**To:** design team
**Subject:** kick-off, overhead tube rotator mixer, fixed speed

University and clinic labs need a small bench mixer that turns capped sample tubes end over end, so that blood and reagents mix without foaming. We plan to make 3,000 a year at a factory cost below 90 euros, plug-in supply included.

**Tubes, all closed by their own caps**

| Size | Body | Cap or rim | Below cap / overall | Filled |
|---|---|---|---|---|
| 50 ml | 29.3 mm, some tapering to 27.5 | 35 mm | 102 / 115 mm | 65 g |
| 15 ml | 16.9 mm, some tapering to 15.3 | 23 mm | 109 / 120 mm | 20 g |
| 1.5 and 2 ml | 10.5 to 10.9 mm | 13 mm | 38 mm below | 3 g |

**Targets**
- At least five, ten and twenty of these at once. Users must be able to change the mix of sizes.
- 15 to 25 rpm, also when only one side is filled.
- Each tube goes in with one hand, below 15 N, and is held upside down with at least twice its filled weight.
- It stays where it is stopped while being loaded.
- A 25 N push on any tube neither tips nor breaks it.
- Footprint within 520 x 200 mm. It runs under a shelf 220 mm above the bench.
- 2 kg at most, because it is carried to cold rooms.
- 4 to 50 °C, wiped with 70% ethanol. Drips on top must not reach the electrics.
- Whatever holds the tubes comes off without tools for washing.
- Unattended runs of 24 hours. If blocked, it stops by itself.
- Power comes from our 12 V supply, with a 5.5 x 2.1 mm plug.

We are a small maker of plastic laboratory ware. Our toolroom allows no standing steel blade thinner than 1 mm, and two people assemble everything by hand.

**Design reasoning**

## The circle the tubes sweep

The tubes set the height. I put the turning axis near the middle of the long tubes, so that an even load almost balances. A 50 ml cap then starts 42 mm above the axis and ends at 55 mm. Its outer edge is 59 mm to the side: √(55² + 59²) = 81 mm. The 15 ml caps and the tray's own edge also reach 81 mm.

With the axis 102 mm above the bench and the floor below it at 15 mm, there is 87 mm of room, so upright tubes clear the floor by 6 mm. The top of the sweep is at 102 + 81 = 183 mm, under the 220 mm shelf.

## What is carried and turned

- Three bays of 82 mm lie in a row along the axis. Each takes two 35 mm caps side by side with room between them. One rack outline fits all bays, so users choose the mix.
- The racks hold 6, 12 or 24 tubes. Filled, one of each carries 6 × 65 + 12 × 20 + 24 × 3 = 702 g.
- The worst imbalance is three 50 ml racks filled on one side: 6 × 0.65 N × 0.0415 m = 0.16 N m.
- A 25 N push on a 50 ml cap's outermost corner, 81 mm off the axis, gives up to 2.0 N m.

## Choices weighed

| Question | Taken | Rejected, and why |
|---|---|---|
| Tray support | A bearing at each end; the worst push puts 25 × 260 / 302 = 22 N on one | Tower only: 25 N × 260 mm = 6.5 N m, or at least 160 N on each of two bearings 40 mm apart, in plastic walls |
| Housing | Moulded body and cover | Steel base with bolted towers: a 460 x 130 x 3 mm plate alone weighs 1.4 kg of the 2 kg, and there is more to fit by hand |
| Motor | Worm gear, in line with the tray | Spur gear: a push on an outer tube can drive it back, so it needs a brake |
| Tube grip | Springs moulded into the rack | Separate steel springs: 42 per unit, 126,000 a year fitted by hand |
| Far bearing | Pin free to slide and tilt | Fixed pin: from 4 to 50 °C housing and tray differ by about 50 × 10⁻⁶ × 302 × 46 = 0.7 mm, which would load the arm |

The cost aim settles the housing and the motor. One body forms tower, trough and arm, and a bought brushed motor at fixed speed needs no speed control.

## A tower, a thin arm and a closed bed

The body is open below and at both ends. The cover closes it there and turns the shallow bed under the tray into a box. Tower and arm lean away from the tray, and the tray's corners are cut to follow them. The leaning faces also let the body leave its mould.

The cover has a finger recess at the left. At the right, the overhanging arm is the handhold.

The arm is springy. I estimate 0.3 to 0.45 mm outward for each newton at its top, still to be tested. If someone drags the unit by it, a short pin would drop the tray. The idler pin therefore reaches 14 mm past the bearing's near face, with a tapered tip that leads its 5.96 mm ball back into the 6 mm bore.

## Turning, stopping and jamming

The motor is rated at 0.7 N m, four times the imbalance. It runs at 22 rpm unloaded and stalls at about 2 N m, so 0.16 N m leaves 22 × (1 − 0.16/2) = 20 rpm.

An Oldham coupling takes up to 1 mm of offset between motor and drive shaft. The shaft has one bearing of its own. Once the tray is clamped on, shaft, tray and pin form one beam on two bearings, and the gearbox carries none of its weight.

The board stops the motor if it draws over 0.6 A after starting, with a fuse as backup. The program doesn't model that circuit, and it is still to be tested.

## Holding 42 tubes upside down

Each holder is a collar with a tall half wall. Two slits free a tongue in that wall, and a nose on the tongue presses the tube against the far side of the collar. The slits are 1 mm wide at the root, the toolroom's limit.

For the 50 ml tube the nose moves back 1.9 mm. With a tongue 7 mm wide, about 1.7 mm thick and 19.5 mm long, the force is 3 × 2,800 × 2.9 × 1.9 / 19.5³ ≈ 6 N. Nose, collar and a sleeve under the plate together press with about 20 N. At a friction of 0.2 that holds 4 N, against a weight of 0.65 N.

## Apart without tools

Each rack lies on a ledge in the tray. Two U springs push barbs under the frame, about 1 mm deep. The barb faces slope by 20°, so they wedge the rack down and it doesn't knock at each turn. Pinching two tabs frees it.

The tray's drive hub is a saddle on a flat of the shaft, held by one M4 thumb screw. Undo it, lift that end by 5° and draw the pin out by 16 mm. At 0.3 N m the screw clamps with about 300 / (0.2 × 4) = 375 N. The 2.0 N m push and the imbalance together need (2,025 + 160) / 5.8 = 377 N, so nothing is left over: the saddle may lift at one edge and pull on the insert, which must be tested for it. If it gives, the saddle must be keyed to the shaft.

## Pieces and how they are made

| Piece | Material | Process | What it asks of the shape |
|---|---|---|---|
| Body | ABS | injection moulding | 3 mm wall, leaning sides, slides for bearing seats and level bosses |
| Cover | ABS | injection moulding | drafted wells, one slide for two level screw holes |
| Tray | PBT-GF30 | injection moulding | ribbed pockets open below, slide for the idler hub |
| Three racks | acetal | injection moulding, one mould each | straight pull, drafted slits and bores |
| Keypad | PET film | printed except over the lamp, keys formed hot, outline trimmed | rounded corners |
| Drive shaft | stainless steel 316 | turning, then milled flats and a drilled hole | chamfered steps |
| Idler pin | stainless steel 316 | turning | one chucking, tip tapered last |
| Motor bracket | galvanised steel | laser cutting, one bend | one thickness |
| Control board | FR4 | circuit board with soldered parts | holes for the motor bosses |

Acetal suits the racks because their springs bend at every use. Glass-filled PBT keeps the tray stiff at 10 mm depth.

Bought: gear motor, coupling, two sealed ball bearings, thumb screw and insert, DC socket, switches, lamp, connectors, feet and screws.

## Order of assembly

1. Press the idler bearing into the arm from inside.
2. Screw the board under the tower's top, bond on the keypad and fit the socket.
3. Press in the drive shaft with its bearing, and fix a coupling hub on its tail.
4. Join motor, bracket, second hub and disc on the bench. Bring them up from below and screw them in place.
5. Plug in the leads, screw on the cover and stick on the feet.
6. Press insert and pin into the tray. Put the pin in its bearing, lower the saddle and tighten the thumb screw.
7. Snap in the racks.

## Check against the brief

| Target | Verdict |
|---|---|
| 5, 10 and 20 tubes; mix changeable | Met: 6, 12 and 24, any rack in any bay; three full 50 ml racks to be tested |
| 15 to 25 rpm, one side filled | Met: about 20 to 22 rpm |
| In below 15 N, held at twice the weight | To be tested: about 10 N in; tapered 50 ml tubes hold least for their weight, an estimated 2 N against 0.65 N. Missed for straight 50 ml tubes under 28.6 mm or over 29.5 mm, until a longer tongue is worked out |
| Stays where stopped | Not yet shown: loading puts up to about 10 × 0.05 + 0.16 = 0.66 N m on the gear, under its 0.7 N m rating, but the maker must confirm that the worm can't be driven back |
| 25 N push | Tipping: met for a push straight down on the level tray, as 25 N on a cap's edge, 2 mm outside the feet, can't lift 12 N at 57 mm, and on a tilted one, as 25 × (81 − 57) = 600 N mm stays below 12 × 57 = 684 N mm; missed for a level push, as 25 N at 102 mm outweighs 12 N at 57 mm. Suction feet must be worked out that hold the pushed side down with (25 × 183 − 12 × 57) / 107 = 36 N, and release easily, as a tug on the arm could drop the tray. Strength: missed in the gearbox, as the push and the imbalance, 2.2 N m together, exceed its 0.7 N m rating; a gear motor allowed 2.2 N m at standstill must be found, perhaps a heavier one. To be tested at the thumb screw's insert, and at the holders and latches, which have no sum yet |
| 520 x 200 mm; 220 mm shelf | Met: 460 x 162 mm; 183 mm turning |
| 2 kg | Met: 1.3 kg |
| 4 to 50 °C, ethanol | To be tested; the pin has room for the 0.7 mm |
| Drips | Met at keys and lamp: one unbroken film closes over both, as a hole for the lamp would be a close fit, not a seal. The lamp ends 0.3 mm below the film, under a window left clear in the print. The keys' middles lie 8 mm from the film's edge and the keys reach 5 mm, so the bond is at least 8 − 5 = 3 mm wide. To be tested at the DC socket: its mouth tilts up by 10° in the rear wall, so drips running down may get in beside the plug, and it would then need a hood. Also to be tested at the drive shaft, where only the bearing's seals keep them out |
| Off without tools | Met: tabs and one thumb screw |
| 24-hour runs; stops if blocked | To be tested, once the stop circuit is drawn, its limit is set for the new gear motor and the maker has given the brushes' life |
| 12 V, 5.5 x 2.1 mm plug | Met by a 12 V motor and a 5.5 x 2.1 mm socket; the client must still say whether the supply gives the starting current, 1.3 A with this motor and perhaps more with the new one, and the socket, rated at 1 A, must be checked for it |
| Blades of 1 mm; hand assembly | Met: slits 1 mm at the root; screws, presses and snaps |
| Below 90 euros | Not costed; served by the two-piece housing, fixed-speed motor and moulded springs. Parts, labour and supply must be added up, with the new gear motor and feet |

Trade-offs and weak spots:
- The tongues creep if tubes are stored in the racks, so the hold of all three sizes must be tested after storage at 50 °C.
- Straight 50 ml tubes under 28.6 mm are held weakly, and those over 29.5 mm overbend the tongue. A tube that slips can jam and spill blood; a longer tongue must be worked out that still holds 1.3 N after creep at 50 °C, and may cost floor clearance.
- A wide cap on a leaning 15 ml tube may clear the floor by only about 4 mm. In the bay beside the arm, 15 ml caps clear the arm by about 3 mm.
- The tray is meant for 1 kg of tubes, but nothing stops users from filling three 50 ml racks (18 × 65 g = 1.17 kg), so it must be tested with 1.2 kg. With the 25 N push it then bears 12 + 25 = 37 N instead of 35 N, so it is drawn anew only if it fails.
- The tray twists by an estimated 2° when the far rack is pushed at its edge.
- Bleach attacks the racks. The client must be asked whether labs will wash them with it; if so, they need another plastic.

Next:
1. Work out the feet, gear motor and tongue anew: the model below has none of these changes yet.
2. Hold its release until all three are changed, the stop circuit is drawn, the cost is known, the client and the motor's maker have answered the questions above and every test named above is passed.

design.py (build123d, millimetres) builds the pieces and their assembly, and ends with product, the parts list, where each made piece names the folder of its shop programs. Its other words: bodies: what moves as one, the first standing still; joins: how the copies of a body hold; joints: a tree, each at 0 in the pose drawn; after: joints that move first; holds_by: the pair that keeps a setting, or hand, or load; flexible: thin and springy; stops: copies that meet at the end of a range; followers: pushed along until they touch; cables: drawn only; order: each copy with the way it comes from, and how far; show: about six seconds of the product at work; comes_out: pulls right out; limbs: a latch, tab or flap that bends as part of its piece; carries: the load of its use; yearly: how many are made in a year; spec: the ratings, loads, sizes and flows of such a product; turn: leaves its place by turning. Part 1 of 2:

FILE: design.py
"""Overhead tube rotator, 20 rpm: a tray with three snap-in racks turns between a motor tower and a bearing arm."""

from math import atan, cos, degrees, hypot, radians, sin, sqrt, tan
from typing import NamedTuple

from build123d import *


# Housing
LENGTH, BASE_Z, TOP_Z, FLOOR_Z, AXIS_Z = 460, 3, 138, 15, 102
BASE_HALF, TOP_HALF, SHOULDER_R, CROWN, EDGE_R = 65, 41.5, 9, 3, 2.5
KEEL = ((-211, -LENGTH / 2, 12), (160.5, LENGTH / 2 - 1, 16))  # outer ends: x at the base, x at the top, corner radius
TROUGH = ((-85.5, -131, 10), (150.5, 209.5, 14))  # inner faces of tower and arm: x at the floor, x at the top, corner radius
WALL, LIP, SEAM, DRAFT, RIB_DRAFT = 3, 1.5, 0.25, 1, 0.55
NOSE_R, DRIVE_NOSE_X, IDLER_NOSE_X = 14.5, -111.5, 183  # the two bosses that hold the bearings
GRIP_X, GRIP_Z, GRIP_HALF = -212.4, 69, (49, 41)  # finger recess: its back at the base, ceiling, half widths
SCREW_D, SCREW_L, PILOT, CLEAR_D, HEAD_ROOM, BOSS_D = 2.9, 9.5, 2.3, 3.3, 6.4, 6.4
SMALL_SCREW_D, SMALL_SCREW_L, SMALL_PILOT, SMALL_BOSS_D = 2.2, 6.5, 1.75, 5  # for the board
END_SCREWS, END_SEAT_X, END_BOSS_X = [(y, 106) for y in (-39, 39)], -224, -211.5
RIB_XS, RIB_Y, RIB, BASE_SCREW_Y, SINK = (-70, 25, 120), 22, 1.6, 55, 0.8
BASE_SCREWS = [(x, y) for x in RIB_XS for y in (-BASE_SCREW_Y, BASE_SCREW_Y)]
ARM_SCREWS, ARM_SEAT_Z, WELL_WALL = [(205, y) for y in (-27, 27)], 107, 2.2
FEET, FOOT_D = [(x, y) for x in (-188, 140) for y in (-50, 50)], 16
SOCKET_X, SOCKET_Z, SOCKET_D, SOCKET_FLATS, SOCKET_L, SOCKET_TAG = -190, 35, 12, 11, 14.1, 4  # DC socket 5.5 x 2.1

# Keypad and board
FILM, FILM_RECESS, KEYPAD_R, KEY_D, KEY_RISE = 0.254, 0.35, 3, 10, 0.6
KEYPAD = [(-226.5, 33), (-226.5, -26), (-190, -26), (-176, -33), (-134.5, -33), (-134.5, 33)]
KEYS, LAMP, LAMP_D, LAMP_H, LAMP_PITCH = [(-218.5, 25), (-142.5, -23)], (-210, 28), 3, 5.2, 2.54  # power, start/stop
SWITCH_H, SWITCH_TRAVEL, KEY_PLAY, KEY_HOLE = 7, 0.25, 0.3, 9.5
BOARD_X, BOARD_SIZE, BOARD_T, BOARD_SCREW_D, BOARD_PASS_D = -180, (88, 67), 1.6, 2.5, 9
BOARD_SCREWS = [(x, y) for x in (-214, -146) for y in (-12, 12)]
SUPPLY_PADS, MOTOR_PADS = (-207, 21.5), (-207, 0)
SUPPLY_PLUG, MOTOR_PLUG = (2.5, 1, (5.75, 7.4, 9.8)), (2, 0.75, (4.5, 5.9, 8))  # JST XH and PH, so that they can't be swapped: pitch, hole, size when plugged
PLUGS = ((SUPPLY_PADS, SUPPLY_PLUG), (MOTOR_PADS, MOTOR_PLUG))
FILM_Z = TOP_Z - FILM_RECESS
BOARD_TOP = FILM_Z + KEY_RISE - KEY_PLAY - SWITCH_H

# Drive
MOTOR_X, MOTOR_SHAFT, MOTOR_FLAT, MOTOR_TAG_Y, MOTOR_TAG_L = -153, 6, 2.5, 8, 8
GEARBOX, GEARBOX_END, MOTOR_CAN = (32, 46, 25), 14.5, (24.4, 31)  # the motor hangs under its worm gearbox
MOTOR_HOLES, MOTOR_THREAD = [(x, y) for x in (-9, 9) for y in (-25, 8)], 5
MOTOR_BACK = GEARBOX[1] - GEARBOX_END + MOTOR_CAN[1]
SHEET, BRACKET_W, BRACKET_DROP, BRACKET_RISE, BRACKET_REACH, BRACKET_R = 1.52, 62, 32, 21, 45, 4
BRACKET_SCREWS, BRACKET_BORE, M3_CLEAR = [(x, y) for x in (-163, -191) for y in (-25, 25)], 11, 3.4
COUPLING_X, COUPLING_D, COUPLING_L, COUPLING_HUB, COUPLING_GAP, COUPLING_KEY, SET_SCREW_L = -134, 20, 24, 7.5, 0.5, (5, 3), 6
DRIVE_BEARING, DRIVE_LIP = (12, 14.9, 21, 5), 2.5  # 6801-2RS: bore, inner ring, outside, width
DRIVE_BEARING_X, JOURNAL_D = DRIVE_NOSE_X - DRIVE_LIP - DRIVE_BEARING[3], DRIVE_BEARING[0] + 0.01  # k5
IDLER_BEARING, IDLER_FLANGE, IDLER_SEAL, IDLER_SEAT = (6, 7.6, 15, 5), (17, 1.2), 14, 3.5  # F696-2RS; its flange lies inside the arm
FLANGE_X = IDLER_NOSE_X + IDLER_SEAT + IDLER_FLANGE[1]
SHAFT_X, SHAFT_L, TAIL_D, TAIL_L, SHOULDER_D, CHAMFER = -129, 37.5, MOTOR_SHAFT - 0.02, 7.5, 14, 0.4
TANG_D, TANG_FLATS, TANG_PLAY, FLAT_START = 11.8, (1, 5.5), 0.5, 0.3  # both flats lie below the axis
THUMB_D, THUMB_L, THUMB_PITCH, THUMB_COLLAR, THUMB_HEAD = 4, 10, 0.7, (8, 6), (16, 3.5)  # DIN 464
THUMB_X, THUMB_CLEAR, INSERT = -96, 4.5, (5, 5)
PIN_HOLE, PIN_GRIP, PIN_COLLAR, PIN_CONE, PIN_NECK, BALL_D = 5.5, 14, (7, 1), 2, 5, IDLER_BEARING[0] - 0.04  # knurled shank and ball
PIN_TIP_L, PIN_TIP_D = 10, 3  # a tapered tip beyond the ball keeps the pin in its bearing when the arm is pulled outward
PRESS, PIN_PRESS = 0.09, 0.04  # interference of the bearings in the body, and of the pin in the tray

# Tray
TRAY_X, TRAY_T, TRAY_WALL, TRAY_R, TRAY_OUTLINE = 34, 10, 2.5, 10, [(140, 23), (114, 81)]
HUB_END, HUB_NECK, HUB_R, HUB_DEPTH, CHEEK = 141, 139.5, (7.2, 5.8), 16, [(7.8, -7), (9, -5), (6, 2)]
PIN_X, BALL_X, BALL_HALF = TRAY_X + HUB_END - PIN_GRIP, FLANGE_X - IDLER_BEARING[3] / 2, sqrt(BALL_D ** 2 - PIN_NECK ** 2) / 2
BALL_END = BALL_X + BALL_HALF - PIN_X
PIN_L = BALL_END + PIN_TIP_L
RACK_PITCH, LEDGE, LUG, LUGS = 82, 2.5, 1.5, [(-18.5, 7), (18.5, 7), (41, 17)]  # lugs in the latch's slot and between the racks: x and width
TRAY_RIB, RAIL_RIBS = 2, [(k * RACK_PITCH / 10, 72.8 if k % 2 else 79.5) for k in range(-1, 14)] + [(111, 78.5)]  # a zigzag under the frame stiffens it in twist
END_RIBS = [(124.3, 8.5), (138.5, 8.5), (124.3, 20), (136, 28), (124.3, 36), (128.5, 45)]
CORE_HOLES = [([(126.2 - 2.2 * k, 46 + 5.3 * k) for k in range(5)], 2.4), ([(112.5, 75)], 4.5)]  # places and diameter
HUB_POCKET_X, HUB_POCKET, PIN_POCKETS, PIN_POCKET = -136.7, (4.4, 6.5, 5), [(131.5, y) for y in (-6.5, 6.5)], (12.5, 2.6)  # they core out the hubs

# Racks
RACK_OUTLINE, RACK_R, RACK_WALL, RACK_PLAY = [(40.8, 46), (31, 71.3)], 5, 2, 0.25
RACK_XS, RACK_Z = (-RACK_PITCH, 0, RACK_PITCH), AXIS_Z + TRAY_T / 2
RACK_DEPTH, RACK_LIFT, SLOT_HALF, SLOT_Y = TRAY_T - TRAY_WALL, 30, 23.5, 64
SKIRT_LEAD, SKIRT_ANGLE = 2, 30  # the skirt's bevel finds the bay
GATE_ROOM = 0.3  # the skirt stands back on the gate's side, so that the vestige passes frame and neighbours
RACK_FILLET, SHUT_OFF = 0.9, 4  # inside corners under the plate; lean of edges where the mould's halves meet
TAB_HALF, TAB_H, LATCH_T, LATCH_DROP, LATCH_Y = 13, 10.5, 1.4, 17, 71
BARB, BARB_HALF, CATCH_ANGLE, LATCH_PRELOAD, LATCH_SWING = 2, 5, 20, 0.4, 9.5  # the barbs wedge under the frame and draw the rack onto its ledge
SLIT, HOLDER_DRAFT, LEAD_IN, LAND = 1, 0.8, 0.45, 0.5  # a slit is as wide as the thinnest blade of steel
WALL_EDGE, NOSE_SHARE = 0.06, 0.65  # the tall wall begins this share of the diameter past the axis; the nose's share of the tongue
TONGUE_LEAN = 4  # a free tongue leans inward by this angle
SLEEVE_DROP = (RACK_DEPTH, 27)  # under the plate, at the open side and under the tongue


class Holder(NamedTuple):
    tube: float  # under its cap
    bore: float  # at the collar's narrowest
    outside: float
    collar: float
    height: float
    tongue: float  # width
    tip: float  # the tongue's thickness at its end
    root: float  # height at which the slits begin
    nose: float  # from the axis to the tongue's nose
    crest: float  # height of the nose
    blend: float
    sleeve: bool
    places: list  # x, y and the direction of the tall wall


# tube 50 hole: grips the standard's tube, straight or tapering to 27.5 at its cone
LARGE = Holder(29.3, 30.2, 34.4, 10, 37, 7, 1.4, 14.5, 11.4, 34, 7, True, [(s * 19.5, y, 90 + s * 90) for s in (-1, 1) for y in (-41.5, 0, 41.5)])
# tube 15 hole: grips the standard's tube, straight or tapering to 15.3 at its cone
MEDIUM = Holder(16.9, 17.3, 21.7, 10, 43, 6.5, 0.9, 21, 5.8, 41, 6, True, [(x, y + s * 13.5, -s * 90) for x in (-25.5, 0, 25.5) for y in (-30.5, 30.5) for s in (-1, 1)])
# tube 1.5 hole: grips tubes of 10.5 to 10.9. Their cone begins at the plate, so there is no sleeve, and the slits begin lower
SMALL = Holder(10.8, 11, 14, 7.5, 18, 3.6, 0.7, 2.5, 3.6, 16, 4, False, [(x + s * 8, 20 * (k - 2.5), 90 + s * 90) for x in (-19, 19) for s in (-1, 1) for k in range(6)])

SLOPE, HOLDER_SLOPE, SLIT_SLOPE, SHUT_SLOPE = (tan(radians(angle)) for angle in (DRAFT, HOLDER_DRAFT, RIB_DRAFT, SHUT_OFF))
LEAN = (BASE_HALF - TOP_HALF) / (TOP_Z - BASE_Z)
UP, DOWN = (Align.CENTER, Align.CENTER, Align.MIN), (Align.CENTER, Align.CENTER, Align.MAX)
SOCKET_AT = Location((SOCKET_X, BASE_HALF - LEAN * (SOCKET_Z - BASE_Z), SOCKET_Z), (degrees(atan(LEAN)) - 90, 0, 0))
SOCKET_HOLE = Location((SOCKET_AT * Pos(Z=-WALL / 2)).position, (-90, 0, 0))  # level, through the leaning rear wall


def quartered(corners):
    """The outline that has these corners in each quadrant."""
    half = corners + [(-x, y) for x, y in reversed(corners)]
    return half + [(-x, -y) for x, y in half]


def hull(inset=0):
    """The housing's cross-section along its length: flat on the tower, crowned on the arm."""
    with BuildPart() as part:
        for way, crown in ((-1, 0), (1, CROWN)):
            foot, shoulder = [(BASE_HALF - LEAN * (z - BASE_Z), z) for z in (-10, TOP_Z - crown / 2)]
            with BuildSketch(Plane.YZ) as section:
                with BuildLine():
                    sides = Polyline(shoulder, foot, (-foot[0], foot[1]), (-shoulder[0], shoulder[1]))
                    SagittaArc(sides @ 1, shoulder, crown) if crown else Line(sides @ 1, shoulder)
                make_face()
                fillet(section.vertices().group_by(Axis.Y)[-1], SHOULDER_R)
                offset(amount=-inset)
            extrude(amount=LENGTH / 2 + 10, dir=(way, 0, 0))
    return part.part


def vee(ends, z, grow=0):
    """A wedge across the housing, with a flat bottom at z and two leaning ends."""
    top = TOP_Z + 40
    with BuildPart() as part:
        with BuildSketch(Plane.XZ) as side:
            Polygon(*[(low, z) for low, _, _ in ends], *[(low + (high - low) * (top - z) / (TOP_Z - z), top) for low, high, _ in reversed(ends)], align=None)
            for low, _, radius in ends:
                fillet(side.vertices().sort_by_distance((low, z))[0], radius)
            offset(amount=grow, kind=Kind.INTERSECTION)
        extrude(amount=BASE_HALF + 40, both=True)
    return part.part


def keel(inset=0):
    return vee(KEEL, BASE_Z, -inset)


def trough(grow=0):
    return vee(TROUGH, FLOOR_Z, grow)


def noses(inset=0):
    """The two bearing bosses: round on top, running out downward into the leaning faces."""
    r, splay, drop = NOSE_R - inset, 3, 26
    y, z, spread = r * cos(radians(splay)), r * sin(radians(splay)), drop * tan(radians(splay))
    with BuildPart() as nose:
        with BuildSketch(Plane.YZ.offset(inset)):
            with BuildLine():
                ThreePointArc((y, z), (0, r), (-y, z))
                Polyline((-y, z), (-y - spread, z - drop), (y + spread, z - drop), (y, z))
            make_face()
        extrude(amount=22 - inset, dir=(1, 0, 0))
        draft(nose.faces().filter_by(Axis.X, reverse=True).sort_by(Axis.Z)[1:], Plane.YZ.offset(inset), -splay)
        if not inset:
            fillet(nose.faces().sort_by(Axis.X)[0].edges().sort_by(Axis.Z)[1:], EDGE_R)
    return [place * Rot(X=DRAFT) * Plane.YZ.location.inverse() * nose.part for place in (DRIVE_NOSE, IDLER_NOSE)]


def grip(grow=0):
    """The finger recess in the left end."""
    with BuildPart() as part:
        with BuildSketch(Plane.YZ.offset(GRIP_X + grow)) as outline:
            Polygon((-GRIP_HALF[0], BASE_Z), (GRIP_HALF[0], BASE_Z), (GRIP_HALF[1], GRIP_Z), (-GRIP_HALF[1], GRIP_Z), align=None)
            fillet(outline.vertices().group_by(Axis.Y)[-1], 5)
            offset(amount=grow)
        extrude(amount=-20)
        split(bisect_by=Plane((GRIP_X + grow, 0, 0), z_dir=(1, 0, SLOPE)), keep=Keep.BOTTOM)
    return part.part


def taper_pin(d, length, grow=DRAFT):
    """A drafted round from z = 0 upward: d at its start, growing by this angle a side."""
    with BuildPart() as pin:
        Cone(d / 2, d / 2 + length * tan(radians(grow)), length, align=UP)
    return pin.part


def make_body():
    cover_top, bracket_top, board_under = BASE_Z + WALL, AXIS_Z + BRACKET_RISE + SHEET, BOARD_TOP - BOARD_T
    within = hull(WALL - 1) - trough(WALL - 1) & keel(WALL)
    # upright bosses: places, start, the screw's tip, outside and pilot hole
    bosses = [(BASE_SCREWS, cover_top, BASE_Z + SINK + SCREW_L, BOSS_D, PILOT), (ARM_SCREWS, ARM_SEAT_Z + WELL_WALL, ARM_SEAT_Z + SCREW_L, BOSS_D, PILOT),
              (BRACKET_SCREWS, bracket_top, bracket_top - SHEET + SCREW_L, BOSS_D, PILOT), (BOARD_SCREWS, BOARD_TOP, board_under + SMALL_SCREW_L, SMALL_BOSS_D, SMALL_PILOT)]
    with BuildPart() as fittings:
        for places, start, _, d, _ in bosses:
            with Locations([(x, y, start) for x, y in places]):
                add(taper_pin(d, 25))
        with BuildSketch(Plane.XY.offset(cover_top + 1)):
            with Locations([(x, 0) for x in RIB_XS]):
                Rectangle(RIB, 2 * BASE_HALF)
            with Locations([((RIB_XS[0] + RIB_XS[-1]) / 2, y) for y in (-RIB_Y, RIB_Y)]):
                Rectangle(RIB_XS[-1] - RIB_XS[0], RIB)
        extrude(amount=FLOOR_Z - cover_top, taper=-DRAFT)
        for y, z in END_SCREWS:
            with Locations(Location((END_BOSS_X, y, z), (0, -90, 0))):
                add(taper_pin(BOSS_D + 0.3, 15, -DRAFT))
            with Locations((END_BOSS_X - 7.5, 1.1 * y, z)):
                Box(15, 6, 2)  # web to the side wall
        add(within, mode=Mode.INTERSECT)
    with BuildPart() as room:
        add(hull(WALL))
        add(trough(WALL), mode=Mode.SUBTRACT)
        fillet(room.edges(Select.NEW), WALL / 2)
    with BuildPart() as body:
        add(hull())
        add(trough(), mode=Mode.SUBTRACT)
        fillet(body.edges(Select.NEW), EDGE_R)
        add(noses())
        fillet(body.edges(Select.NEW), 2)
        add(keel(), mode=Mode.INTERSECT)
        add([room.part, *noses(WALL), hull(LIP) - keel(WALL)], mode=Mode.SUBTRACT)  # the room, and a rebate for the cover
        add(fittings.part)
        for places, start, tip, _, pilot in bosses:
            with Locations([(x, y, start) for x, y in places]):
                Cylinder(pilot / 2, tip + 0.6 - start, align=UP, mode=Mode.SUBTRACT)
        with Locations([Location((END_SEAT_X + SCREW_L + 0.6, y, z), (0, -90, 0)) for y, z in END_SCREWS]):
            Cylinder(PILOT / 2, SCREW_L, align=UP, mode=Mode.SUBTRACT)
        # bearing seats: the drive bearing lies between a lip and the shaft's shoulder, the idler's flange between its boss and a rib of the cover
        bore, inner, outside, width = DRIVE_BEARING
        with Locations(DRIVE_NOSE * Pos(Z=2)):
            add(taper_pin(outside + 4.6, DRIVE_LIP + width - 2, -DRAFT))
            Cylinder(bore / 2 + 0.3, 8, mode=Mode.SUBTRACT)
            Cylinder(inner / 2 + 1.5, 2, align=UP, mode=Mode.SUBTRACT)
        with Locations(DRIVE_NOSE * Pos(Z=DRIVE_LIP + width)):
            Hole((outside - PRESS) / 2, width)
            Cone(outside / 2 - CHAMFER, outside / 2 + CHAMFER, 1.4, align=DOWN, mode=Mode.SUBTRACT)  # lead-in
        _, _, outside, width = IDLER_BEARING
        with Locations(IDLER_NOSE * Pos(Z=2)):
            add(taper_pin(outside + 4, IDLER_SEAT - 2, -DRAFT))
        with Locations(IDLER_NOSE * Pos(Z=IDLER_SEAT)):
            CounterSinkHole((outside - PRESS) / 2, (outside + CHAMFER) / 2, width, 60)
        with BuildSketch(Plane.XY.offset(TOP_Z)):
            add(keypad_outline())
            offset(amount=0.3)
        extrude(amount=-FILM_RECESS, mode=Mode.SUBTRACT)
        with BuildSketch(Plane.XY.offset(TOP_Z)):
            with Locations(KEYS):
                Circle(KEY_HOLE / 2)
            with Locations(LAMP):
                Circle(LAMP_D / 2 + 0.1)
        extrude(amount=-WALL, mode=Mode.SUBTRACT)
        with BuildSketch(SOCKET_HOLE):
            Circle(SOCKET_D / 2 + 0.25)
            Rectangle(2 * SOCKET_D, SOCKET_FLATS + 0.6, mode=Mode.INTERSECT)
        extrude(amount=WALL, both=True, mode=Mode.SUBTRACT)
    return body.part


def make_cover():
    well_top = ARM_SEAT_Z + WELL_WALL
    with BuildPart() as cover:
        add(hull(LIP + SEAM))
        add(keel(WALL), mode=Mode.SUBTRACT)
        add(grip(WALL))
        with Locations([Location((x, y, well_top), (180, 0, 0)) for x, y in ARM_SCREWS]):
            add(taper_pin(HEAD_ROOM + 2 * WELL_WALL, 35))
        with BuildSketch(Plane.XY.offset(AXIS_Z - IDLER_SEAL / 2)):  # rib behind the idler bearing's flange
            with Locations((FLANGE_X + 0.3, 0)):
                Rectangle(25, RIB, align=(Align.MIN, Align.CENTER))
        extrude(amount=-40, taper=-RIB_DRAFT)
        add(keel(), mode=Mode.INTERSECT)
        add(grip(), mode=Mode.SUBTRACT)
        with Locations(COVER_SCREWS):
            add(taper_pin(HEAD_ROOM, 30), mode=Mode.SUBTRACT)
            Cylinder(CLEAR_D / 2, WALL, align=DOWN, mode=Mode.SUBTRACT)
    return cover.part


def keypad_outline():
    with BuildSketch() as outline:
        Polygon(*KEYPAD, align=None)
        fillet(outline.vertices(), KEYPAD_R)
    return outline.sketch


def make_keypad():
    """The film closes over the lamp too; its print leaves a clear window there."""
    top = KEY_D / 2 - KEY_RISE
    with BuildPart() as film:
        extrude(keypad_outline(), FILM)
        with Locations(KEYS):  # embossed keys
            with Locations((0, 0, FILM)):
                Cone(KEY_D / 2, top, KEY_RISE, align=UP)
            Cone(KEY_D / 2, top, KEY_RISE, align=UP, mode=Mode.SUBTRACT)
    return film.part


def tray_plan(inset=0):
    with BuildSketch() as plan:
        Polygon(*quartered(TRAY_OUTLINE), align=None)
        fillet(plan.vertices(), TRAY_R)
        offset(amount=-inset)
    return plan.sketch


def rack_plan(grow=0, reach=0):
    """A rack's outline; with reach, that of the tray's opening for all three."""
    with BuildSketch() as plan:
        Polygon(*quartered([(x + reach, y) for x, y in RACK_OUTLINE]), align=None)
        fillet(plan.vertices(), RACK_R)
        offset(amount=grow)
    return plan.sketch


def drafted(plan, z, height, angle=DRAFT):
    """The plan, from z upward; a positive angle narrows it."""
    with BuildPart() as part:
        extrude(Pos(Z=z) * plan, height, dir=(0, 0, 1))
        draft(part.faces().filter_by(Axis.Z, reverse=True), Plane.XY.offset(z), angle)
    return part.part


def tray_opening():
    return drafted(rack_plan(RACK_PLAY - TRAY_WALL * SLOPE, RACK_PITCH), -TRAY_T / 2, TRAY_T + 5, -DRAFT)


def catch_z(y):
    """Height of the sloping face that a barb catches under, from the top of the tray."""
    return -TRAY_WALL - (y - RACK_OUTLINE[1][1] - RACK_PLAY) * tan(radians(CATCH_ANGLE))


def barb_windows():
    """The rooms under the frame that the barbs catch in; they widen downward"""
    under, rail = -TRAY_T / 2, RACK_OUTLINE[1][1]
    with BuildPart() as window:
        with BuildSketch(Plane.YZ):
            Polygon((rail - RACK_DEPTH * SHUT_SLOPE, under), (rail + 3, under), *[(y, TRAY_T / 2 + catch_z(y)) for y in (rail + 2.8, rail)], align=None)
        extrude(amount=BARB_HALF + 2, both=True)
        draft(window.faces().filter_by(Axis.X), Plane.XY.offset(under), SHUT_OFF)
    return [Location((x, 0, 0), turn) * window.part for x in RACK_XS for turn in (0, 180)]


def saddle():
    """The room for the shaft's tang in the drive hub, and a pocket that cores out the hub above it."""
    with BuildPart() as room:
        with BuildSketch(Plane.XY.offset(-TANG_FLATS[0])):
            with Locations((-HUB_END, 0)):
                Rectangle(2 * HUB_DEPTH, TANG_D + TANG_PLAY)
        extrude(amount=-TRAY_T, taper=-SHUT_OFF)
        with BuildSketch(mode=Mode.PRIVATE) as pocket:
            with Locations((HUB_POCKET_X, 0)):
                RectangleRounded(*HUB_POCKET[:2], 1)
        add(drafted(pocket.sketch, -TANG_FLATS[0], HUB_POCKET[2]))
    return room.part


def make_tray():
    under, top, rail = -TRAY_T / 2, TRAY_T / 2, RACK_OUTLINE[1][1]
    hub_start = RACK_PITCH + RACK_OUTLINE[0][0]
    with BuildPart() as hub:
        with BuildSketch():
            Polygon((hub_start, 0), (HUB_END, 0), (HUB_END, HUB_R[0] - 0.3), (HUB_NECK, HUB_R[0]), (hub_start, HUB_R[1]), align=None)
        revolve(axis=Axis.X)
    with BuildSketch() as pockets:  # between the ribs
        for nodes in (RAIL_RIBS, END_RIBS):
            for corners in zip(nodes, nodes[1:], nodes[2:]):
                add(Face(Wire.make_polygon(corners).offset_2d(-TRAY_RIB / 2)))
        fillet(pockets.vertices(), 0.7)
        for places, d in CORE_HOLES:
            with Locations(places):
                Circle(d / 2)
        mirror(about=Plane.XZ)
        mirror(about=Plane.YZ)
        with Locations(PIN_POCKETS):
            SlotOverall(*PIN_POCKET)
    with BuildPart() as tray:
        add(drafted(tray_plan(), under, TRAY_T))
        fillet(tray.faces().sort_by(Axis.Z)[-1].edges(), 2)
        add([hub.part, mirror(hub.part, Plane.YZ, mode=Mode.PRIVATE)])
        add([tray_opening(), *[drafted(pocket, under, RACK_DEPTH) for pocket in pockets.faces()]], mode=Mode.SUBTRACT)
        with BuildSketch(Plane.XY.offset(under)):  # ledge and cross bars that the racks lie on, with gaps for the latches
            add(rack_plan(1, RACK_PITCH))
            with GridLocations(RACK_PITCH, 0, 3, 1):
                add(rack_plan(-LEDGE), mode=Mode.SUBTRACT)
                Rectangle(2 * TAB_HALF + 3, 3 * rail, mode=Mode.SUBTRACT)
        extrude(amount=TRAY_WALL)
        with BuildSketch(Plane.XY.offset(under)):
            for x, width in LUGS:
                with Locations([(bay + x, s * (rail - LUG / 3)) for bay in RACK_XS for s in (-1, 1) if bay + x < hub_start]):
                    Rectangle(width, 4 * LUG / 3 + 0.2)
        extrude(amount=TRAY_T, taper=DRAFT)
        add(barb_windows(), mode=Mode.SUBTRACT)
        with Locations(Location((HUB_END, 0, 0), (0, 90, 0))):
            CounterSinkHole(PIN_HOLE / 2, PIN_HOLE / 2 + CHAMFER, HUB_DEPTH, 90)
        # the drive hub is a saddle, open below, that sits on the shaft's flat
        with BuildSketch(Plane.YZ.offset(-HUB_END)):
            Polygon(*CHEEK, *[(-y, z) for y, z in reversed(CHEEK)], align=None)
        extrude(amount=TRAY_WALL)
        split(bisect_by=Plane((-HUB_END, 0, under), z_dir=(1, 0, -SLOPE)))
        add(saddle(), mode=Mode.SUBTRACT)
        with Locations((THUMB_X - TRAY_X, 0, -TANG_FLATS[0])):
            Cylinder(INSERT[0] / 2, INSERT[1], align=UP, mode=Mode.SUBTRACT)
            Cylinder(THUMB_D / 2 + 0.15, INSERT[1] + 1, align=UP, mode=Mode.SUBTRACT)
    return tray.part


def bore_radius(holder, z):
    """The bore has its waist at the tongue's root, and widens toward both ends."""
    return holder.bore / 2 + (abs(z - holder.root) - max(holder.root - holder.collar, 0)) * HOLDER_SLOPE


def wall_radius(holder, z):
    return holder.outside / 2 - z * HOLDER_SLOPE


def scoop(holder, slope=2 * SLOPE):
    """The open side of a holder, above its collar."""
    reach, rise = holder.outside, holder.height + 1 - holder.collar
    edge = WALL_EDGE * reach
    with BuildPart() as part:
        with BuildSketch(Plane.XZ) as side:
            Polygon((-reach, holder.collar), (edge, holder.collar), (edge + slope * rise, holder.collar + rise), (-reach, holder.collar + rise), align=None)
            fillet(side.vertices().sort_by_distance((edge, holder.collar))[0], holder.blend)
        extrude(amount=reach, both=True)
    return part.part


def strip(profile, width, z, slope):
    """What lies at +x of a turned profile: this wide at height z, narrowing upward by slope a side."""
    low, high = [(width / 2 - step * slope, z + step) for step in (-50, 50)]
    with BuildPart() as part:
        with BuildSketch(Plane.XZ.rotated((0, 0, 180))):
            Polygon(*profile, align=None)
        revolve()
        with BuildSketch(Plane.YZ.offset(1)):
            Polygon(low, high, (-high[0], high[1]), (-low[0], low[1]), align=None)
        extrude(amount=50, mode=Mode.INTERSECT)
    return part.part


def tongue_face(holder):
    """A tongue's inside, from its root to its nose."""
    waist = bore_radius(holder, holder.root)
    return [(waist, holder.root), (waist - (holder.crest - holder.root) * tan(radians(TONGUE_LEAN)), holder.crest)]


def make_tongue(holder):
    root, (face, crest) = tongue_face(holder)
    top, reach = holder.height, face - holder.nose
    profile = [root, (wall_radius(holder, holder.root), holder.root), (face + holder.tip, top), (face + 0.05, top), (face, crest)]
    with BuildPart() as tongue:
        add(strip(profile, holder.tongue, holder.root, SLIT_SLOPE))
        with BuildSketch(Plane.XZ):
            Polygon((face + 0.3, crest - reach), (face + 0.3, top - 0.2), (face - 0.2, top - 0.2), (holder.nose, crest + LAND), (holder.nose, crest), align=None)
        extrude(amount=NOSE_SHARE * holder.tongue / 2, both=True)
    return tongue.part


def on_rim(holder, radius, edge):
    """Whether this edge bounds the top of the holder's inside or outside."""
    x, y, z = edge @ 0.5
    return edge.bounding_box().min.Z > holder.collar - 0.1 and abs(z - holder.root) > 0.1 and abs(hypot(x, y) - radius(holder, z)) < 0.1


def make_holder(holder):
    """A collar and a tall half wall at +x. The wall's tongue presses the tube against the far side of the collar, and a sleeve under the plate keeps it from leaning away."""
    r, top, foot = holder.outside / 2, holder.height, holder.outside / 30
    low = -SLEEVE_DROP[1] if holder.sleeve else -RACK_WALL
    sleeve = [(r + (low + RACK_WALL) * HOLDER_SLOPE, low), (r, -RACK_WALL)] if holder.sleeve else []
    with BuildPart() as part:
        with BuildSketch(Plane.XZ.rotated((0, 0, 180))) as section:
            Polygon(*sleeve, (r + RACK_FILLET + 0.05, -RACK_WALL), (r + foot + 0.1, 0), (r, 0), (wall_radius(holder, top), top),
                    *[(bore_radius(holder, z), z) for z in (top, holder.root, low)], align=None)
            fillet(section.vertices().sort_by_distance((r, 0))[0], foot - 0.1)
            if sleeve:
                fillet(section.vertices().sort_by_distance(sleeve[1])[0], RACK_FILLET)
        revolve()
        add(scoop(holder), mode=Mode.SUBTRACT)
        fillet(part.edges().group_by(Axis.Z)[-1].filter_by(GeomType.LINE), holder.blend / 3)
        for radius, soften in ((wall_radius, fillet), (bore_radius, chamfer)):  # the rim is round outside and has a lead-in inside
            soften([edge for edge in part.edges() if on_rim(holder, radius, edge)], LEAD_IN)
        if sleeve:
            split(bisect_by=Plane((-r, 0, -SLEEVE_DROP[0]), z_dir=(SLEEVE_DROP[1] - SLEEVE_DROP[0], 0, holder.bore)))
        with BuildSketch(Plane.YZ):  # room for the tongue and its two slits
            with Locations((0, holder.root)):
                Trapezoid(holder.tongue + 2 * (SLIT + top * SLIT_SLOPE), top, 90 + RIB_DRAFT, align=(Align.CENTER, Align.MIN))
        extrude(amount=r + 1, mode=Mode.SUBTRACT)
        add(make_tongue(holder))
    return part.part


def make_latch(filled=False):
    """A U spring at +y, with a barb and a finger tab on its outer leg; filled, its outline for the tool."""
    back, bend = SLOT_Y - LATCH_T, (LATCH_Y - LATCH_T - SLOT_Y) / 2 - 0.2
    with BuildPart() as latch:
        with BuildSketch(Plane.YZ) as side:
            Polygon((back, -RACK_DEPTH), (back + 0.1, -LATCH_DROP), (LATCH_Y - 0.1, -LATCH_DROP), (LATCH_Y, -RACK_DEPTH), (LATCH_Y - 0.2, TAB_H),
                    (LATCH_Y - LATCH_T + 0.2, TAB_H), (LATCH_Y - LATCH_T, -RACK_DEPTH), align=None)
            fillet(side.vertices().group_by(Axis.Y)[0], bend + LATCH_T)
            if not filled:
                with BuildSketch(Plane.XY, mode=Mode.SUBTRACT) as gap:
                    Polygon((SLOT_Y, -RACK_DEPTH), (SLOT_Y + 0.1, LATCH_T - LATCH_DROP), (LATCH_Y - LATCH_T - 0.1, LATCH_T - LATCH_DROP), (LATCH_Y - LATCH_T, -RACK_DEPTH), align=None)
                    fillet(gap.vertices().group_by(Axis.Y)[0], bend)
        extrude(amount=TAB_HALF + 1, both=True)
        with BuildSketch(Plane.XZ) as face:
            half = [(TAB_HALF - 0.7, -LATCH_DROP - 1), (TAB_HALF, -RACK_DEPTH), (TAB_HALF - 0.8, TAB_H - 0.1)]
            Polygon(*half, *[(-x, z) for x, z in reversed(half)], align=None)
            fillet(face.vertices().group_by(Axis.Y)[-1], 3)
        extrude(amount=-2 * LATCH_Y, mode=Mode.INTERSECT)
        with Locations((0, LATCH_Y - 0.35 + 40, TAB_H / 2)):
            Sphere(40, mode=Mode.SUBTRACT)  # thumb dimple
        with BuildSketch(Plane.YZ):
            tip, heel = [(y, catch_z(y - LATCH_PRELOAD)) for y in (LATCH_Y + BARB, LATCH_Y - 0.5)]
            Polygon((heel[0], -RACK_DEPTH), (LATCH_Y, -RACK_DEPTH), (tip[0], tip[1] - LAND), tip, heel, align=None)
        extrude(amount=BARB_HALF, both=True)
    return latch.part


def latch_slots(grow=0):
    with BuildSketch() as slots:
        with Locations([(0, s * (SLOT_Y + 10)) for s in (-1, 1)]):
            Rectangle(2 * (SLOT_HALF + grow), 2 * (10 + grow))
    return [drafted(slot, -RACK_DEPTH, RACK_DEPTH + 1, -DRAFT) for slot in slots.faces()]


def rack_block(inset=0):
    """The rack's plate and bevelled skirt as a solid, with a slot for each latch; with inset, the room inside."""
    bevel = 0 if inset else SKIRT_LEAD
    with BuildPart() as block:
        add(drafted(rack_plan(-inset), bevel - RACK_DEPTH, RACK_DEPTH - bevel - inset))
        if bevel:
            add(drafted(rack_plan(), bevel - RACK_DEPTH, -bevel, -SKIRT_ANGLE))
        add(latch_slots(inset), mode=Mode.SUBTRACT)
    return block.part


def holder_places(holder):
    return [Location((x, y, 0), turn) for x, y, turn in holder.places]


def make_rack(holder):
    one, latch = make_holder(holder), make_latch()
    with BuildPart() as rack:
        add(rack_block())
        add(rack_block(RACK_WALL), mode=Mode.SUBTRACT)
        fillet(rack.edges().filter_by(Plane.XY).filter_by_position(Axis.Z, -RACK_WALL - 0.1, -RACK_WALL + 0.1), RACK_FILLET)
        split(bisect_by=Plane((RACK_OUTLINE[0][0] - GATE_ROOM, 0, SKIRT_LEAD - RACK_DEPTH), z_dir=(1, 0, SLOPE)), keep=Keep.BOTTOM)
        with Locations(holder_places(holder)):
            Cylinder(holder.outside / 2, 2 * RACK_WALL, mode=Mode.SUBTRACT)
            add(one)
        with PolarLocations(0, 2):
            add(latch)
    return rack.part


def make_large_rack():
    return make_rack(LARGE)


def make_medium_rack():
    return make_rack(MEDIUM)


def make_small_rack():
    return make_rack(SMALL)


def make_drive_shaft():
    """Along z from the tail that takes the coupling; +x is down. The tray sits on the tang's upper flat, the thumb screw's head on the lower."""
    shoulder, tang = DRIVE_BEARING_X - SHAFT_X, TRAY_X - HUB_END - FLAT_START - SHAFT_X
    with BuildPart() as shaft:
        Cylinder(TAIL_D / 2, TAIL_L, align=UP)
        with Locations((0, 0, TAIL_L)):
            for d, end in ((SHOULDER_D, shoulder), (JOURNAL_D, DRIVE_NOSE_X - SHAFT_X), (TANG_D, SHAFT_L)):
                Cylinder(d / 2, end - TAIL_L, align=UP)
        for z in (0, TAIL_L, shoulder, SHAFT_L):
            chamfer(shaft.edges().filter_by_position(Axis.Z, z, z).sort_by(SortBy.RADIUS)[-1], CHAMFER)
        for x, z, side, way in ((TANG_FLATS[0], tang, Align.MAX, Align.MIN), (TANG_FLATS[1], tang, Align.MIN, Align.MIN), (MOTOR_FLAT, TAIL_L - FLAT_START, Align.MIN, Align.MAX)):
            with Locations((x, 0, z)):
                Box(TANG_D, SHOULDER_D, SHAFT_L, align=(side, Align.CENTER, way), mode=Mode.SUBTRACT)
        with Locations(Location((0, 0, THUMB_X - SHAFT_X), (0, 90, 0))):
            Hole(THUMB_CLEAR / 2)
    return shaft.part


def make_bracket():
    """The origin lies on the motor's shaft, in the face that the gearbox seats on."""
    with BuildPart() as bracket:
        with BuildSketch(Plane.XZ) as side:
            top = BRACKET_RISE + SHEET
            Polygon((0, -BRACKET_DROP), (SHEET, -BRACKET_DROP), (SHEET, top), (-BRACKET_REACH, top), (-BRACKET_REACH, BRACKET_RISE), (0, BRACKET_RISE), align=None)
            fillet(side.vertices().sort_by_distance((0, BRACKET_RISE))[0], SHEET)
            fillet(side.vertices().sort_by_distance((SHEET, top))[0], 2 * SHEET)
        extrude(amount=BRACKET_W / 2, both=True)
        fillet(bracket.edges().filter_by(Axis.X).group_by(Axis.Z)[0] + bracket.edges().filter_by(Axis.Z).group_by(Axis.X)[0], BRACKET_R)
        with BuildSketch(Plane.YZ):
            Circle(BRACKET_BORE / 2)
            with Locations(MOTOR_HOLES):
                Circle(M3_CLEAR / 2)
        extrude(amount=SHEET, mode=Mode.SUBTRACT)
        with Locations([(x - MOTOR_X, y, top) for x, y in BRACKET_SCREWS]):
            Hole(M3_CLEAR / 2, SHEET)
    return bracket.part


def make_board():
    with BuildPart() as board:
        with BuildSketch():
            with Locations((BOARD_X, 0)):
                Rectangle(*BOARD_SIZE)
            for places, d in ((BOARD_SCREWS, BOARD_SCREW_D), (BRACKET_SCREWS, BOARD_PASS_D), (pair(LAMP, LAMP_PITCH), 0.9), *[(pair(at, pitch), hole) for at, (pitch, hole, _) in PLUGS]):
                with Locations(places):
                    Circle(d / 2, mode=Mode.SUBTRACT)
        extrude(amount=BOARD_T)
    return board.part


def pair(middle, pitch):
    return [(middle[0], middle[1] + s * pitch / 2) for s in (-1, 1)]


def make_motor():
    """The output shaft points along z from the gearbox's face; the motor lies at -y."""
    with BuildPart() as motor:
        with BuildSketch():
            with Locations((0, GEARBOX_END)):
                RectangleRounded(*GEARBOX[:2], 3, align=(Align.CENTER, Align.MAX))
        extrude(amount=-GEARBOX[2])
        with Locations(Location((0, -MOTOR_BACK, -GEARBOX[2] / 2), (90, 0, 0))):
            Cylinder(MOTOR_CAN[0] / 2, MOTOR_CAN[1], align=DOWN)
            Cylinder(5, 2.4, align=UP)
            with GridLocations(2 * MOTOR_TAG_Y, 0, 2, 1):
                Box(0.5, 2.8, MOTOR_TAG_L, align=UP)  # terminals
        with Locations(MOTOR_HOLES):
            Hole(1.5, MOTOR_THREAD)
        Cylinder(5, 0.8, align=UP)
        Hole(MOTOR_SHAFT / 2 + 0.03)
    return motor.part


def make_motor_shaft():
    with BuildPart() as shaft:
        with Locations((0, 0, 14)):
            Cylinder(TAIL_D / 2, 14 + GEARBOX[2], align=DOWN)
            chamfer(shaft.edges().filter_by(GeomType.CIRCLE), CHAMFER)
            with Locations((0, -MOTOR_FLAT)):
                Box(MOTOR_SHAFT, 1, 11, align=(Align.CENTER, Align.MAX, Align.MAX), mode=Mode.SUBTRACT)
    return shaft.part


def make_coupling_hub():
    """Along z from its back; the set screw comes from -y."""
    with BuildPart() as hub:
        Cylinder(COUPLING_D / 2, COUPLING_HUB, align=UP)
        with BuildSketch(Plane.XY.offset(COUPLING_HUB)):
            Circle(COUPLING_D / 2)
            Rectangle(COUPLING_KEY[0], COUPLING_D, mode=Mode.INTERSECT)
        extrude(amount=COUPLING_KEY[1])
        Hole(MOTOR_SHAFT / 2)
        with Locations(Location((0, 0, COUPLING_HUB / 2), (90, 0, 0))):
            Cylinder(2, COUPLING_D, align=UP, mode=Mode.SUBTRACT)  # M4
    return hub.part


def make_coupling_disc():
    """Its two slots cross, so the hubs may lie off each other's axis in any direction."""
    with BuildPart() as disc:
        Cylinder(COUPLING_D / 2, COUPLING_L - 2 * (COUPLING_HUB + COUPLING_GAP))
        with Locations(COUPLING_ENDS):
            Box(COUPLING_KEY[0], 2 * COUPLING_D, COUPLING_HUB + COUPLING_KEY[1] + COUPLING_GAP, align=UP, mode=Mode.SUBTRACT)
    return disc.part


def make_ring(inside, outside, width, flange=None):
    with BuildPart() as ring:
        Cylinder(outside / 2, width, align=UP)
        if flange:
            Cylinder(flange[0] / 2, flange[1], align=UP)
        Hole(inside / 2)
        chamfer(ring.edges().filter_by(GeomType.CIRCLE).group_by(SortBy.RADIUS)[0], 0.15)
    return ring.part


def make_screw(d, length, head_d, head_h):
    """A pan head with a cross recess."""
    with BuildPart() as screw:
        Cylinder(head_d / 2, head_h, align=UP)
        fillet(screw.edges().sort_by(Axis.Z)[-1], head_h / 2)
        Cylinder(d / 2, length, align=DOWN)
        chamfer(screw.edges().sort_by(Axis.Z)[0], 0.4)
        with BuildSketch(Plane.XY.offset(head_h)):
            with PolarLocations(0, 2, angular_range=180):
                Rectangle(d, 0.7)
        extrude(amount=-0.6 * head_h, mode=Mode.SUBTRACT)
    return screw.part


def make_thumb_screw():
    with BuildPart() as screw:
        with Locations((0, 0, THUMB_COLLAR[1])):
            Cylinder(THUMB_HEAD[0] / 2, THUMB_HEAD[1], align=UP)
            chamfer(screw.edges().filter_by(GeomType.CIRCLE), CHAMFER)
            with PolarLocations(THUMB_HEAD[0] / 2, 46):
                Box(0.6, 0.6, THUMB_HEAD[1], rotation=(0, 0, 45), align=UP, mode=Mode.SUBTRACT)  # knurl
        Cylinder(THUMB_COLLAR[0] / 2, THUMB_COLLAR[1], align=UP)
        Cylinder(THUMB_D / 2, THUMB_L, align=DOWN)
        chamfer(screw.edges().sort_by(Axis.Z)[0], CHAMFER)
    return screw.part


def make_insert():
    with BuildPart() as insert:
        Cylinder(INSERT[0] / 2, INSERT[1], align=DOWN)
        Hole(THUMB_D / 2)
    return insert.part


def make_set_screw():
    with BuildPart() as screw:
        Cylinder(2, SET_SCREW_L, align=DOWN)
        chamfer(screw.edges().sort_by(Axis.Z)[0], 0.45)
        with BuildSketch():
            RegularPolygon(1, 6, major_radius=False)
        extrude(amount=-2, mode=Mode.SUBTRACT)
    return screw.part


def make_idler_pin():
    """Along z from its knurled shank, which is pressed into the tray up to the collar. The ball floats and tilts in the bearing, and the tip reaches through it."""
    shank, collar, cone, neck = (PIN_HOLE + PIN_PRESS) / 2, PIN_COLLAR[0] / 2, PIN_GRIP + PIN_COLLAR[1], PIN_NECK / 2
    with BuildPart() as pin:
        with BuildSketch(Plane.XZ):
            with BuildLine():
                side = Polyline((neck, BALL_END), (PIN_TIP_D / 2, PIN_L), (0, PIN_L), (0, 0), (shank - CHAMFER, 0), (shank, CHAMFER), (shank, PIN_GRIP),
                                (collar, PIN_GRIP), (collar, cone), (neck, cone + PIN_CONE), (neck, BALL_END - 2 * BALL_HALF))
                RadiusArc(side @ 1, side @ 0, -BALL_D / 2)
            make_face()
        revolve()
    return pin.part


def make_foot():
    with BuildPart() as foot:
        Cone(0.42 * FOOT_D, FOOT_D / 2, BASE_Z, align=DOWN)
    return foot.part


def make_switch():
    with BuildPart() as switch:
        Box(6, 6, 3.1, align=UP)
        with Locations((0, 0, 3.5)):
            Box(5.7, 5.7, 0.4, align=DOWN)  # steel cover
            with GridLocations(4.56, 4.56, 2, 2):
                Cylinder(0.42, 0.2, align=UP)
            Hole(1.85, 1.3)
        with BuildSketch(Plane.XZ.offset(-2.25), Plane.XZ.offset(2.25)):  # terminals
            Polygon((2.7, 1), (3.4, 1), (3.4, 0), (4.5, 0), (4.5, 0.3), (3.7, 0.3), (3.7, 1.3), (2.7, 1.3), align=None)
            mirror(about=Plane.YZ)
        extrude(amount=0.35, both=True)
    return switch.part


def make_button():
    with BuildPart() as button:
        with Locations((0, 0, SWITCH_H)):
            Cylinder(1.75, SWITCH_H - 2.7, align=DOWN)
        chamfer(button.edges().sort_by(Axis.Z)[-1], 0.15)
    return button.part


def make_lamp():
    with BuildPart() as lamp:
        Cylinder(LAMP_D / 2 - 0.02, LAMP_H, align=UP)
        fillet(lamp.edges().sort_by(Axis.Z)[-1], 1.4)
        Cylinder(1.9, 1, align=UP)
        with Locations(pair((0, 0), LAMP_PITCH)):
            Box(0.5, 0.5, 4, align=DOWN)
    return lamp.part


def make_connector(pitch, hole, size):
    """A header with its plug in."""
    with BuildPart() as connector:
        Box(*size, align=DOWN)
        with Locations(pair((0, 0), pitch)):
            Box(0.64 * hole, 0.64 * hole, 3.4, align=UP)
    return connector.part


def make_socket():
    with BuildPart() as socket:
        Cylinder(SOCKET_D / 2, SOCKET_L, align=DOWN)
        Box(SOCKET_D, SOCKET_FLATS, 2 * SOCKET_L, mode=Mode.INTERSECT)
        Cylinder(6.9, 2, align=UP)
        with Locations((0, 0, 2)):
            Hole(3.15, 10)
    return socket.part


def make_socket_contacts():
    with BuildPart() as contacts:
        with Locations((0, 0, -8)):
            Cylinder(1, 9, align=UP)
        with Locations([(0, y, -SOCKET_L) for y in (-SOCKET_TAG, 0, SOCKET_TAG)]):
            Box(2.2, 0.4, 4.5, align=DOWN)
    return contacts.part


def make_socket_nut():
    with BuildPart() as nut:
        with BuildSketch(Plane.XY.offset(-2)):
            RegularPolygon(7, 6, major_radius=False, rotation=30)
            Circle(SOCKET_D / 2 + 0.02, mode=Mode.SUBTRACT)
        extrude(amount=-4.3)
    return nut.part


def on_axis(x):
    """On the tray's axis, with z along it and y up."""
    return Plane.YZ.offset(x).location * Pos(Y=AXIS_Z)


def from_below(places, z):
    return [Location((x, y, z), (180, 0, 0)) for x, y in places]

DRIVE_NOSE, IDLER_NOSE = on_axis(DRIVE_NOSE_X) * Rot(Y=180), on_axis(IDLER_NOSE_X)
COUPLING_ENDS = [turn * Pos(Z=-COUPLING_L / 2) for turn in (Rot(Y=180), Rot(Z=90))]  # the drive shaft's hub, the motor's hub
COUPLING_HUBS = [on_axis(COUPLING_X) * end for end in COUPLING_ENDS]
COVER_SCREWS = [*[Location((END_SEAT_X, y, z), (0, -90, 0)) for y, z in END_SCREWS], *from_below(BASE_SCREWS, BASE_Z + SINK), *from_below(ARM_SCREWS, ARM_SEAT_Z)]

if __name__ == "__main__":
    screw, small_screw = make_screw(SCREW_D, SCREW_L, 5.5, 2.4), make_screw(SMALL_SCREW_D, SMALL_SCREW_L, 4.2, 1.8)
    motor_screw, foot, switch, button = make_screw(3, 6, 5.6, 2.4), make_foot(), make_switch(), make_button()
    coupling_hub, set_screw, idler_at = make_coupling_hub(), make_set_screw(), on_axis(FLANGE_X) * Rot(Y=180)
    assembly = Compound(children=[
        Location() * make_body(),  # Body-1
        Location() * make_cover(),  # Cover-1
        Pos(Z=FILM_Z) * make_keypad(),  # Keypad-1
        Pos(TRAY_X, 0, AXIS_Z) * make_tray(),  # Tray-1
        Pos(TRAY_X + RACK_XS[0], 0, RACK_Z) * make_large_rack(),  # Large rack-1
        Pos(TRAY_X + RACK_XS[1], 0, RACK_Z) * make_medium_rack(),  # Medium rack-1
        Pos(TRAY_X + RACK_XS[2], 0, RACK_Z) * make_small_rack(),  # Small rack-1
        on_axis(SHAFT_X) * Rot(Z=-90) * make_drive_shaft(),  # Drive shaft-1
        Pos(MOTOR_X, 0, AXIS_Z) * make_bracket(),  # Motor bracket-1
        Pos(Z=BOARD_TOP - BOARD_T) * make_board(),  # Control board-1
        on_axis(MOTOR_X) * make_motor(),  # Gear motor-1
        on_axis(MOTOR_X) * Rot(Z=90) * make_motor_shaft(),  # Motor shaft-1
        *[place * coupling_hub for place in COUPLING_HUBS],  # Coupling hub
        on_axis(COUPLING_X) * make_coupling_disc(),  # Coupling disc-1
        on_axis(DRIVE_BEARING_X) * make_ring(DRIVE_BEARING[1] + 0.1, *DRIVE_BEARING[2:]),  # Drive bearing outer ring-1
        on_axis(DRIVE_BEARING_X) * make_ring(*DRIVE_BEARING[:2], DRIVE_BEARING[3]),  # Drive bearing inner ring-1
        idler_at * make_ring(IDLER_SEAL, *IDLER_BEARING[2:], IDLER_FLANGE),  # Idler bearing outer ring-1
        idler_at * Pos(Z=0.2) * make_ring(IDLER_BEARING[1] + 0.1, IDLER_SEAL, IDLER_BEARING[3] - 0.4),  # Idler bearing seals-1
        idler_at * make_ring(*IDLER_BEARING[:2], IDLER_BEARING[3]),  # Idler bearing inner ring-1
        on_axis(PIN_X) * make_idler_pin(),  # Idler pin-1
        *[place * Location((0, -MOTOR_FLAT - SET_SCREW_L, COUPLING_HUB / 2), (90, 0, 0)) * set_screw for place in COUPLING_HUBS],  # Set screw
        from_below([(THUMB_X, 0)], AXIS_Z - TANG_FLATS[0])[0] * make_insert(),  # Insert-1
        from_below([(THUMB_X, 0)], AXIS_Z - TANG_FLATS[1])[0] * make_thumb_screw(),  # Thumb screw-1
        *[on_axis(MOTOR_X + SHEET) * Pos(*hole) * motor_screw for hole in MOTOR_HOLES],  # Motor screw
        *[place * screw for place in from_below(BRACKET_SCREWS, AXIS_Z + BRACKET_RISE)],  # Bracket screw
        *[place * small_screw for place in from_below(BOARD_SCREWS, BOARD_TOP - BOARD_T)],  # Board screw
        *[place * screw for place in COVER_SCREWS],  # Cover screw
        *[Pos(x, y, BASE_Z) * foot for x, y in FEET],  # Foot
        *[Location((x, y, BOARD_TOP), 90) * switch for x, y in KEYS],  # Switch
        *[Pos(x, y, BOARD_TOP) * button for x, y in KEYS],  # Switch button
        Pos(*LAMP, FILM_Z - 0.3 - LAMP_H) * make_lamp(),  # Lamp-1
        Pos(*SUPPLY_PADS, BOARD_TOP - BOARD_T) * make_connector(*SUPPLY_PLUG),  # Supply connector-1
        Pos(*MOTOR_PADS, BOARD_TOP - BOARD_T) * make_connector(*MOTOR_PLUG),  # Motor connector-1
        SOCKET_AT * make_socket(),  # DC socket-1
        SOCKET_AT * make_socket_contacts(),  # DC socket contacts-1
        SOCKET_AT * Pos(Z=2 - WALL) * make_socket_nut(),  # DC socket nut-1
    ])


def copies(name, count):
    return [f"{name}-{k + 1}" for k in range(count)]


def lead(colour, *points):
    return {"d": 1.4, "finish": f"{colour} plastic", "through": [["frame", list(at), list(way)] for at, way in points]}


def plug_top(pad, plug):
    return (*pad, BOARD_TOP - BOARD_T - plug[2][2])


def supply_lead(colour, tag, pad):
    start = (SOCKET_AT * Pos(0, tag, -SOCKET_L - 4)).position
    return lead(colour, (start, (0, -1, 0)), ((*pad, GRIP_Z), (0, 0, 1)), (plug_top(pad, SUPPLY_PLUG), (0, 0, 1)))


def motor_lead(colour, side, pad):
    tag = (MOTOR_X - GEARBOX[2] / 2 - 1.4, side * MOTOR_TAG_Y, AXIS_Z - MOTOR_BACK - MOTOR_TAG_L + 2)
    return lead(colour, (plug_top(pad, MOTOR_PLUG), (0, 0, -1)), ((*pad, GRIP_Z), (0, 0, -1)), (tag, (1, 0, 0)))


def latches(rack):
    return [f"{rack.lower()} {end} latch" for end, _ in ENDS]


def latch_limb(rack, x, end, side):
    root, ys = 4.1 - LATCH_DROP, sorted(side * y for y in (LATCH_Y - LATCH_T - 0.5, LATCH_Y + BARB + 0.5))
    return {"name": f"{rack.lower()} {end} latch", "of": f"{rack}-1", "box": [[-TAB_HALF - 1, ys[0], root], [TAB_HALF + 1, ys[1], TAB_H + 1]],
            "at": [TRAY_X + x, side * (LATCH_Y - LATCH_T / 2), RACK_Z + root], "axis": [side, 0, 0], "range": [0, LATCH_SWING]}


def tongue_limb(rack, x, holder):
    place, half, low = holder_places(holder)[0], (holder.tongue + SLIT) / 2, -SLEEVE_DROP[1] if holder.sleeve else -RACK_WALL
    upper, lower = (bore_radius(holder, z) - holder.tube / 2 for z in (holder.collar, low))
    bend = holder.tube / 2 - holder.nose - upper - (upper + lower) * (holder.crest - holder.collar) / (holder.collar - low)
    hinge = Pos(TRAY_X + x, 0, RACK_Z) * place * Pos((holder.bore + holder.outside) / 4, 0, holder.root)
    ends = list(zip(*[(place * Pos(corner)).position for corner in ((holder.nose - 0.5, -half, holder.root), (holder.outside / 2 + 0.5, half, holder.height + 1))]))
    return {"name": f"{rack.lower()} tongue", "of": f"{rack}-1", "box": [list(map(min, ends)), list(map(max, ends))], "at": list(hinge.position),
            "axis": list(hinge.y_axis.direction), "range": [0, round(degrees(bend / (holder.crest - holder.root)), 1)]}


def holder_mouth(rack, holder):
    x, y, _ = holder.places[0]
    return [TRAY_X + RACK_XS[RACKS.index(rack)] + x, y, RACK_Z + holder.height]


def tube_act(act, rack, holder, tube, cone, travel, newtons):
    """The tube is gripped once its cone has passed the collar, and slides on until its cap meets the wall's top."""
    in_collar = cone + holder.height - holder.collar
    rise = [[cone + holder.height + SLEEVE_DROP[1], newtons]] if holder.sleeve else []
    return {"act": act, "mate": tube, "hold": "Body-1", "at": holder_mouth(rack, holder), "by": ["friction of the holder's springs and bore"], "source": "worked",
            "curve": [[0, 0], [in_collar, 0], *rise, [travel - 1, newtons], [travel, 10]]}


RACKS, ENDS, KEY_NAMES = ("Large rack", "Medium rack", "Small rack"), (("front", -1), ("rear", 1)), ("power", "start")
MOTOR, SWITCH, SOCKET = "worm gear motor 12 V 22 rpm, 0.7 N m at 0.3 A, 1.3 A stalled, 46 x 32, shaft 6 mm", "tactile switch 6 x 6 x 7, surface mount, 1.6 N", "DC barrel socket, panel 5.5 x 2.1, M12, 24 V 1 A"
IDLER, COUPLING = "flanged ball bearing F696-2RS, 6 x 15 x 5", "Oldham coupling 20 x 24, bores 6, 3 N m, offset 1 mm"
THUMB_TURNS, TRAY_SWING, TRAY_DRAW = 9 * 360, 5, 16
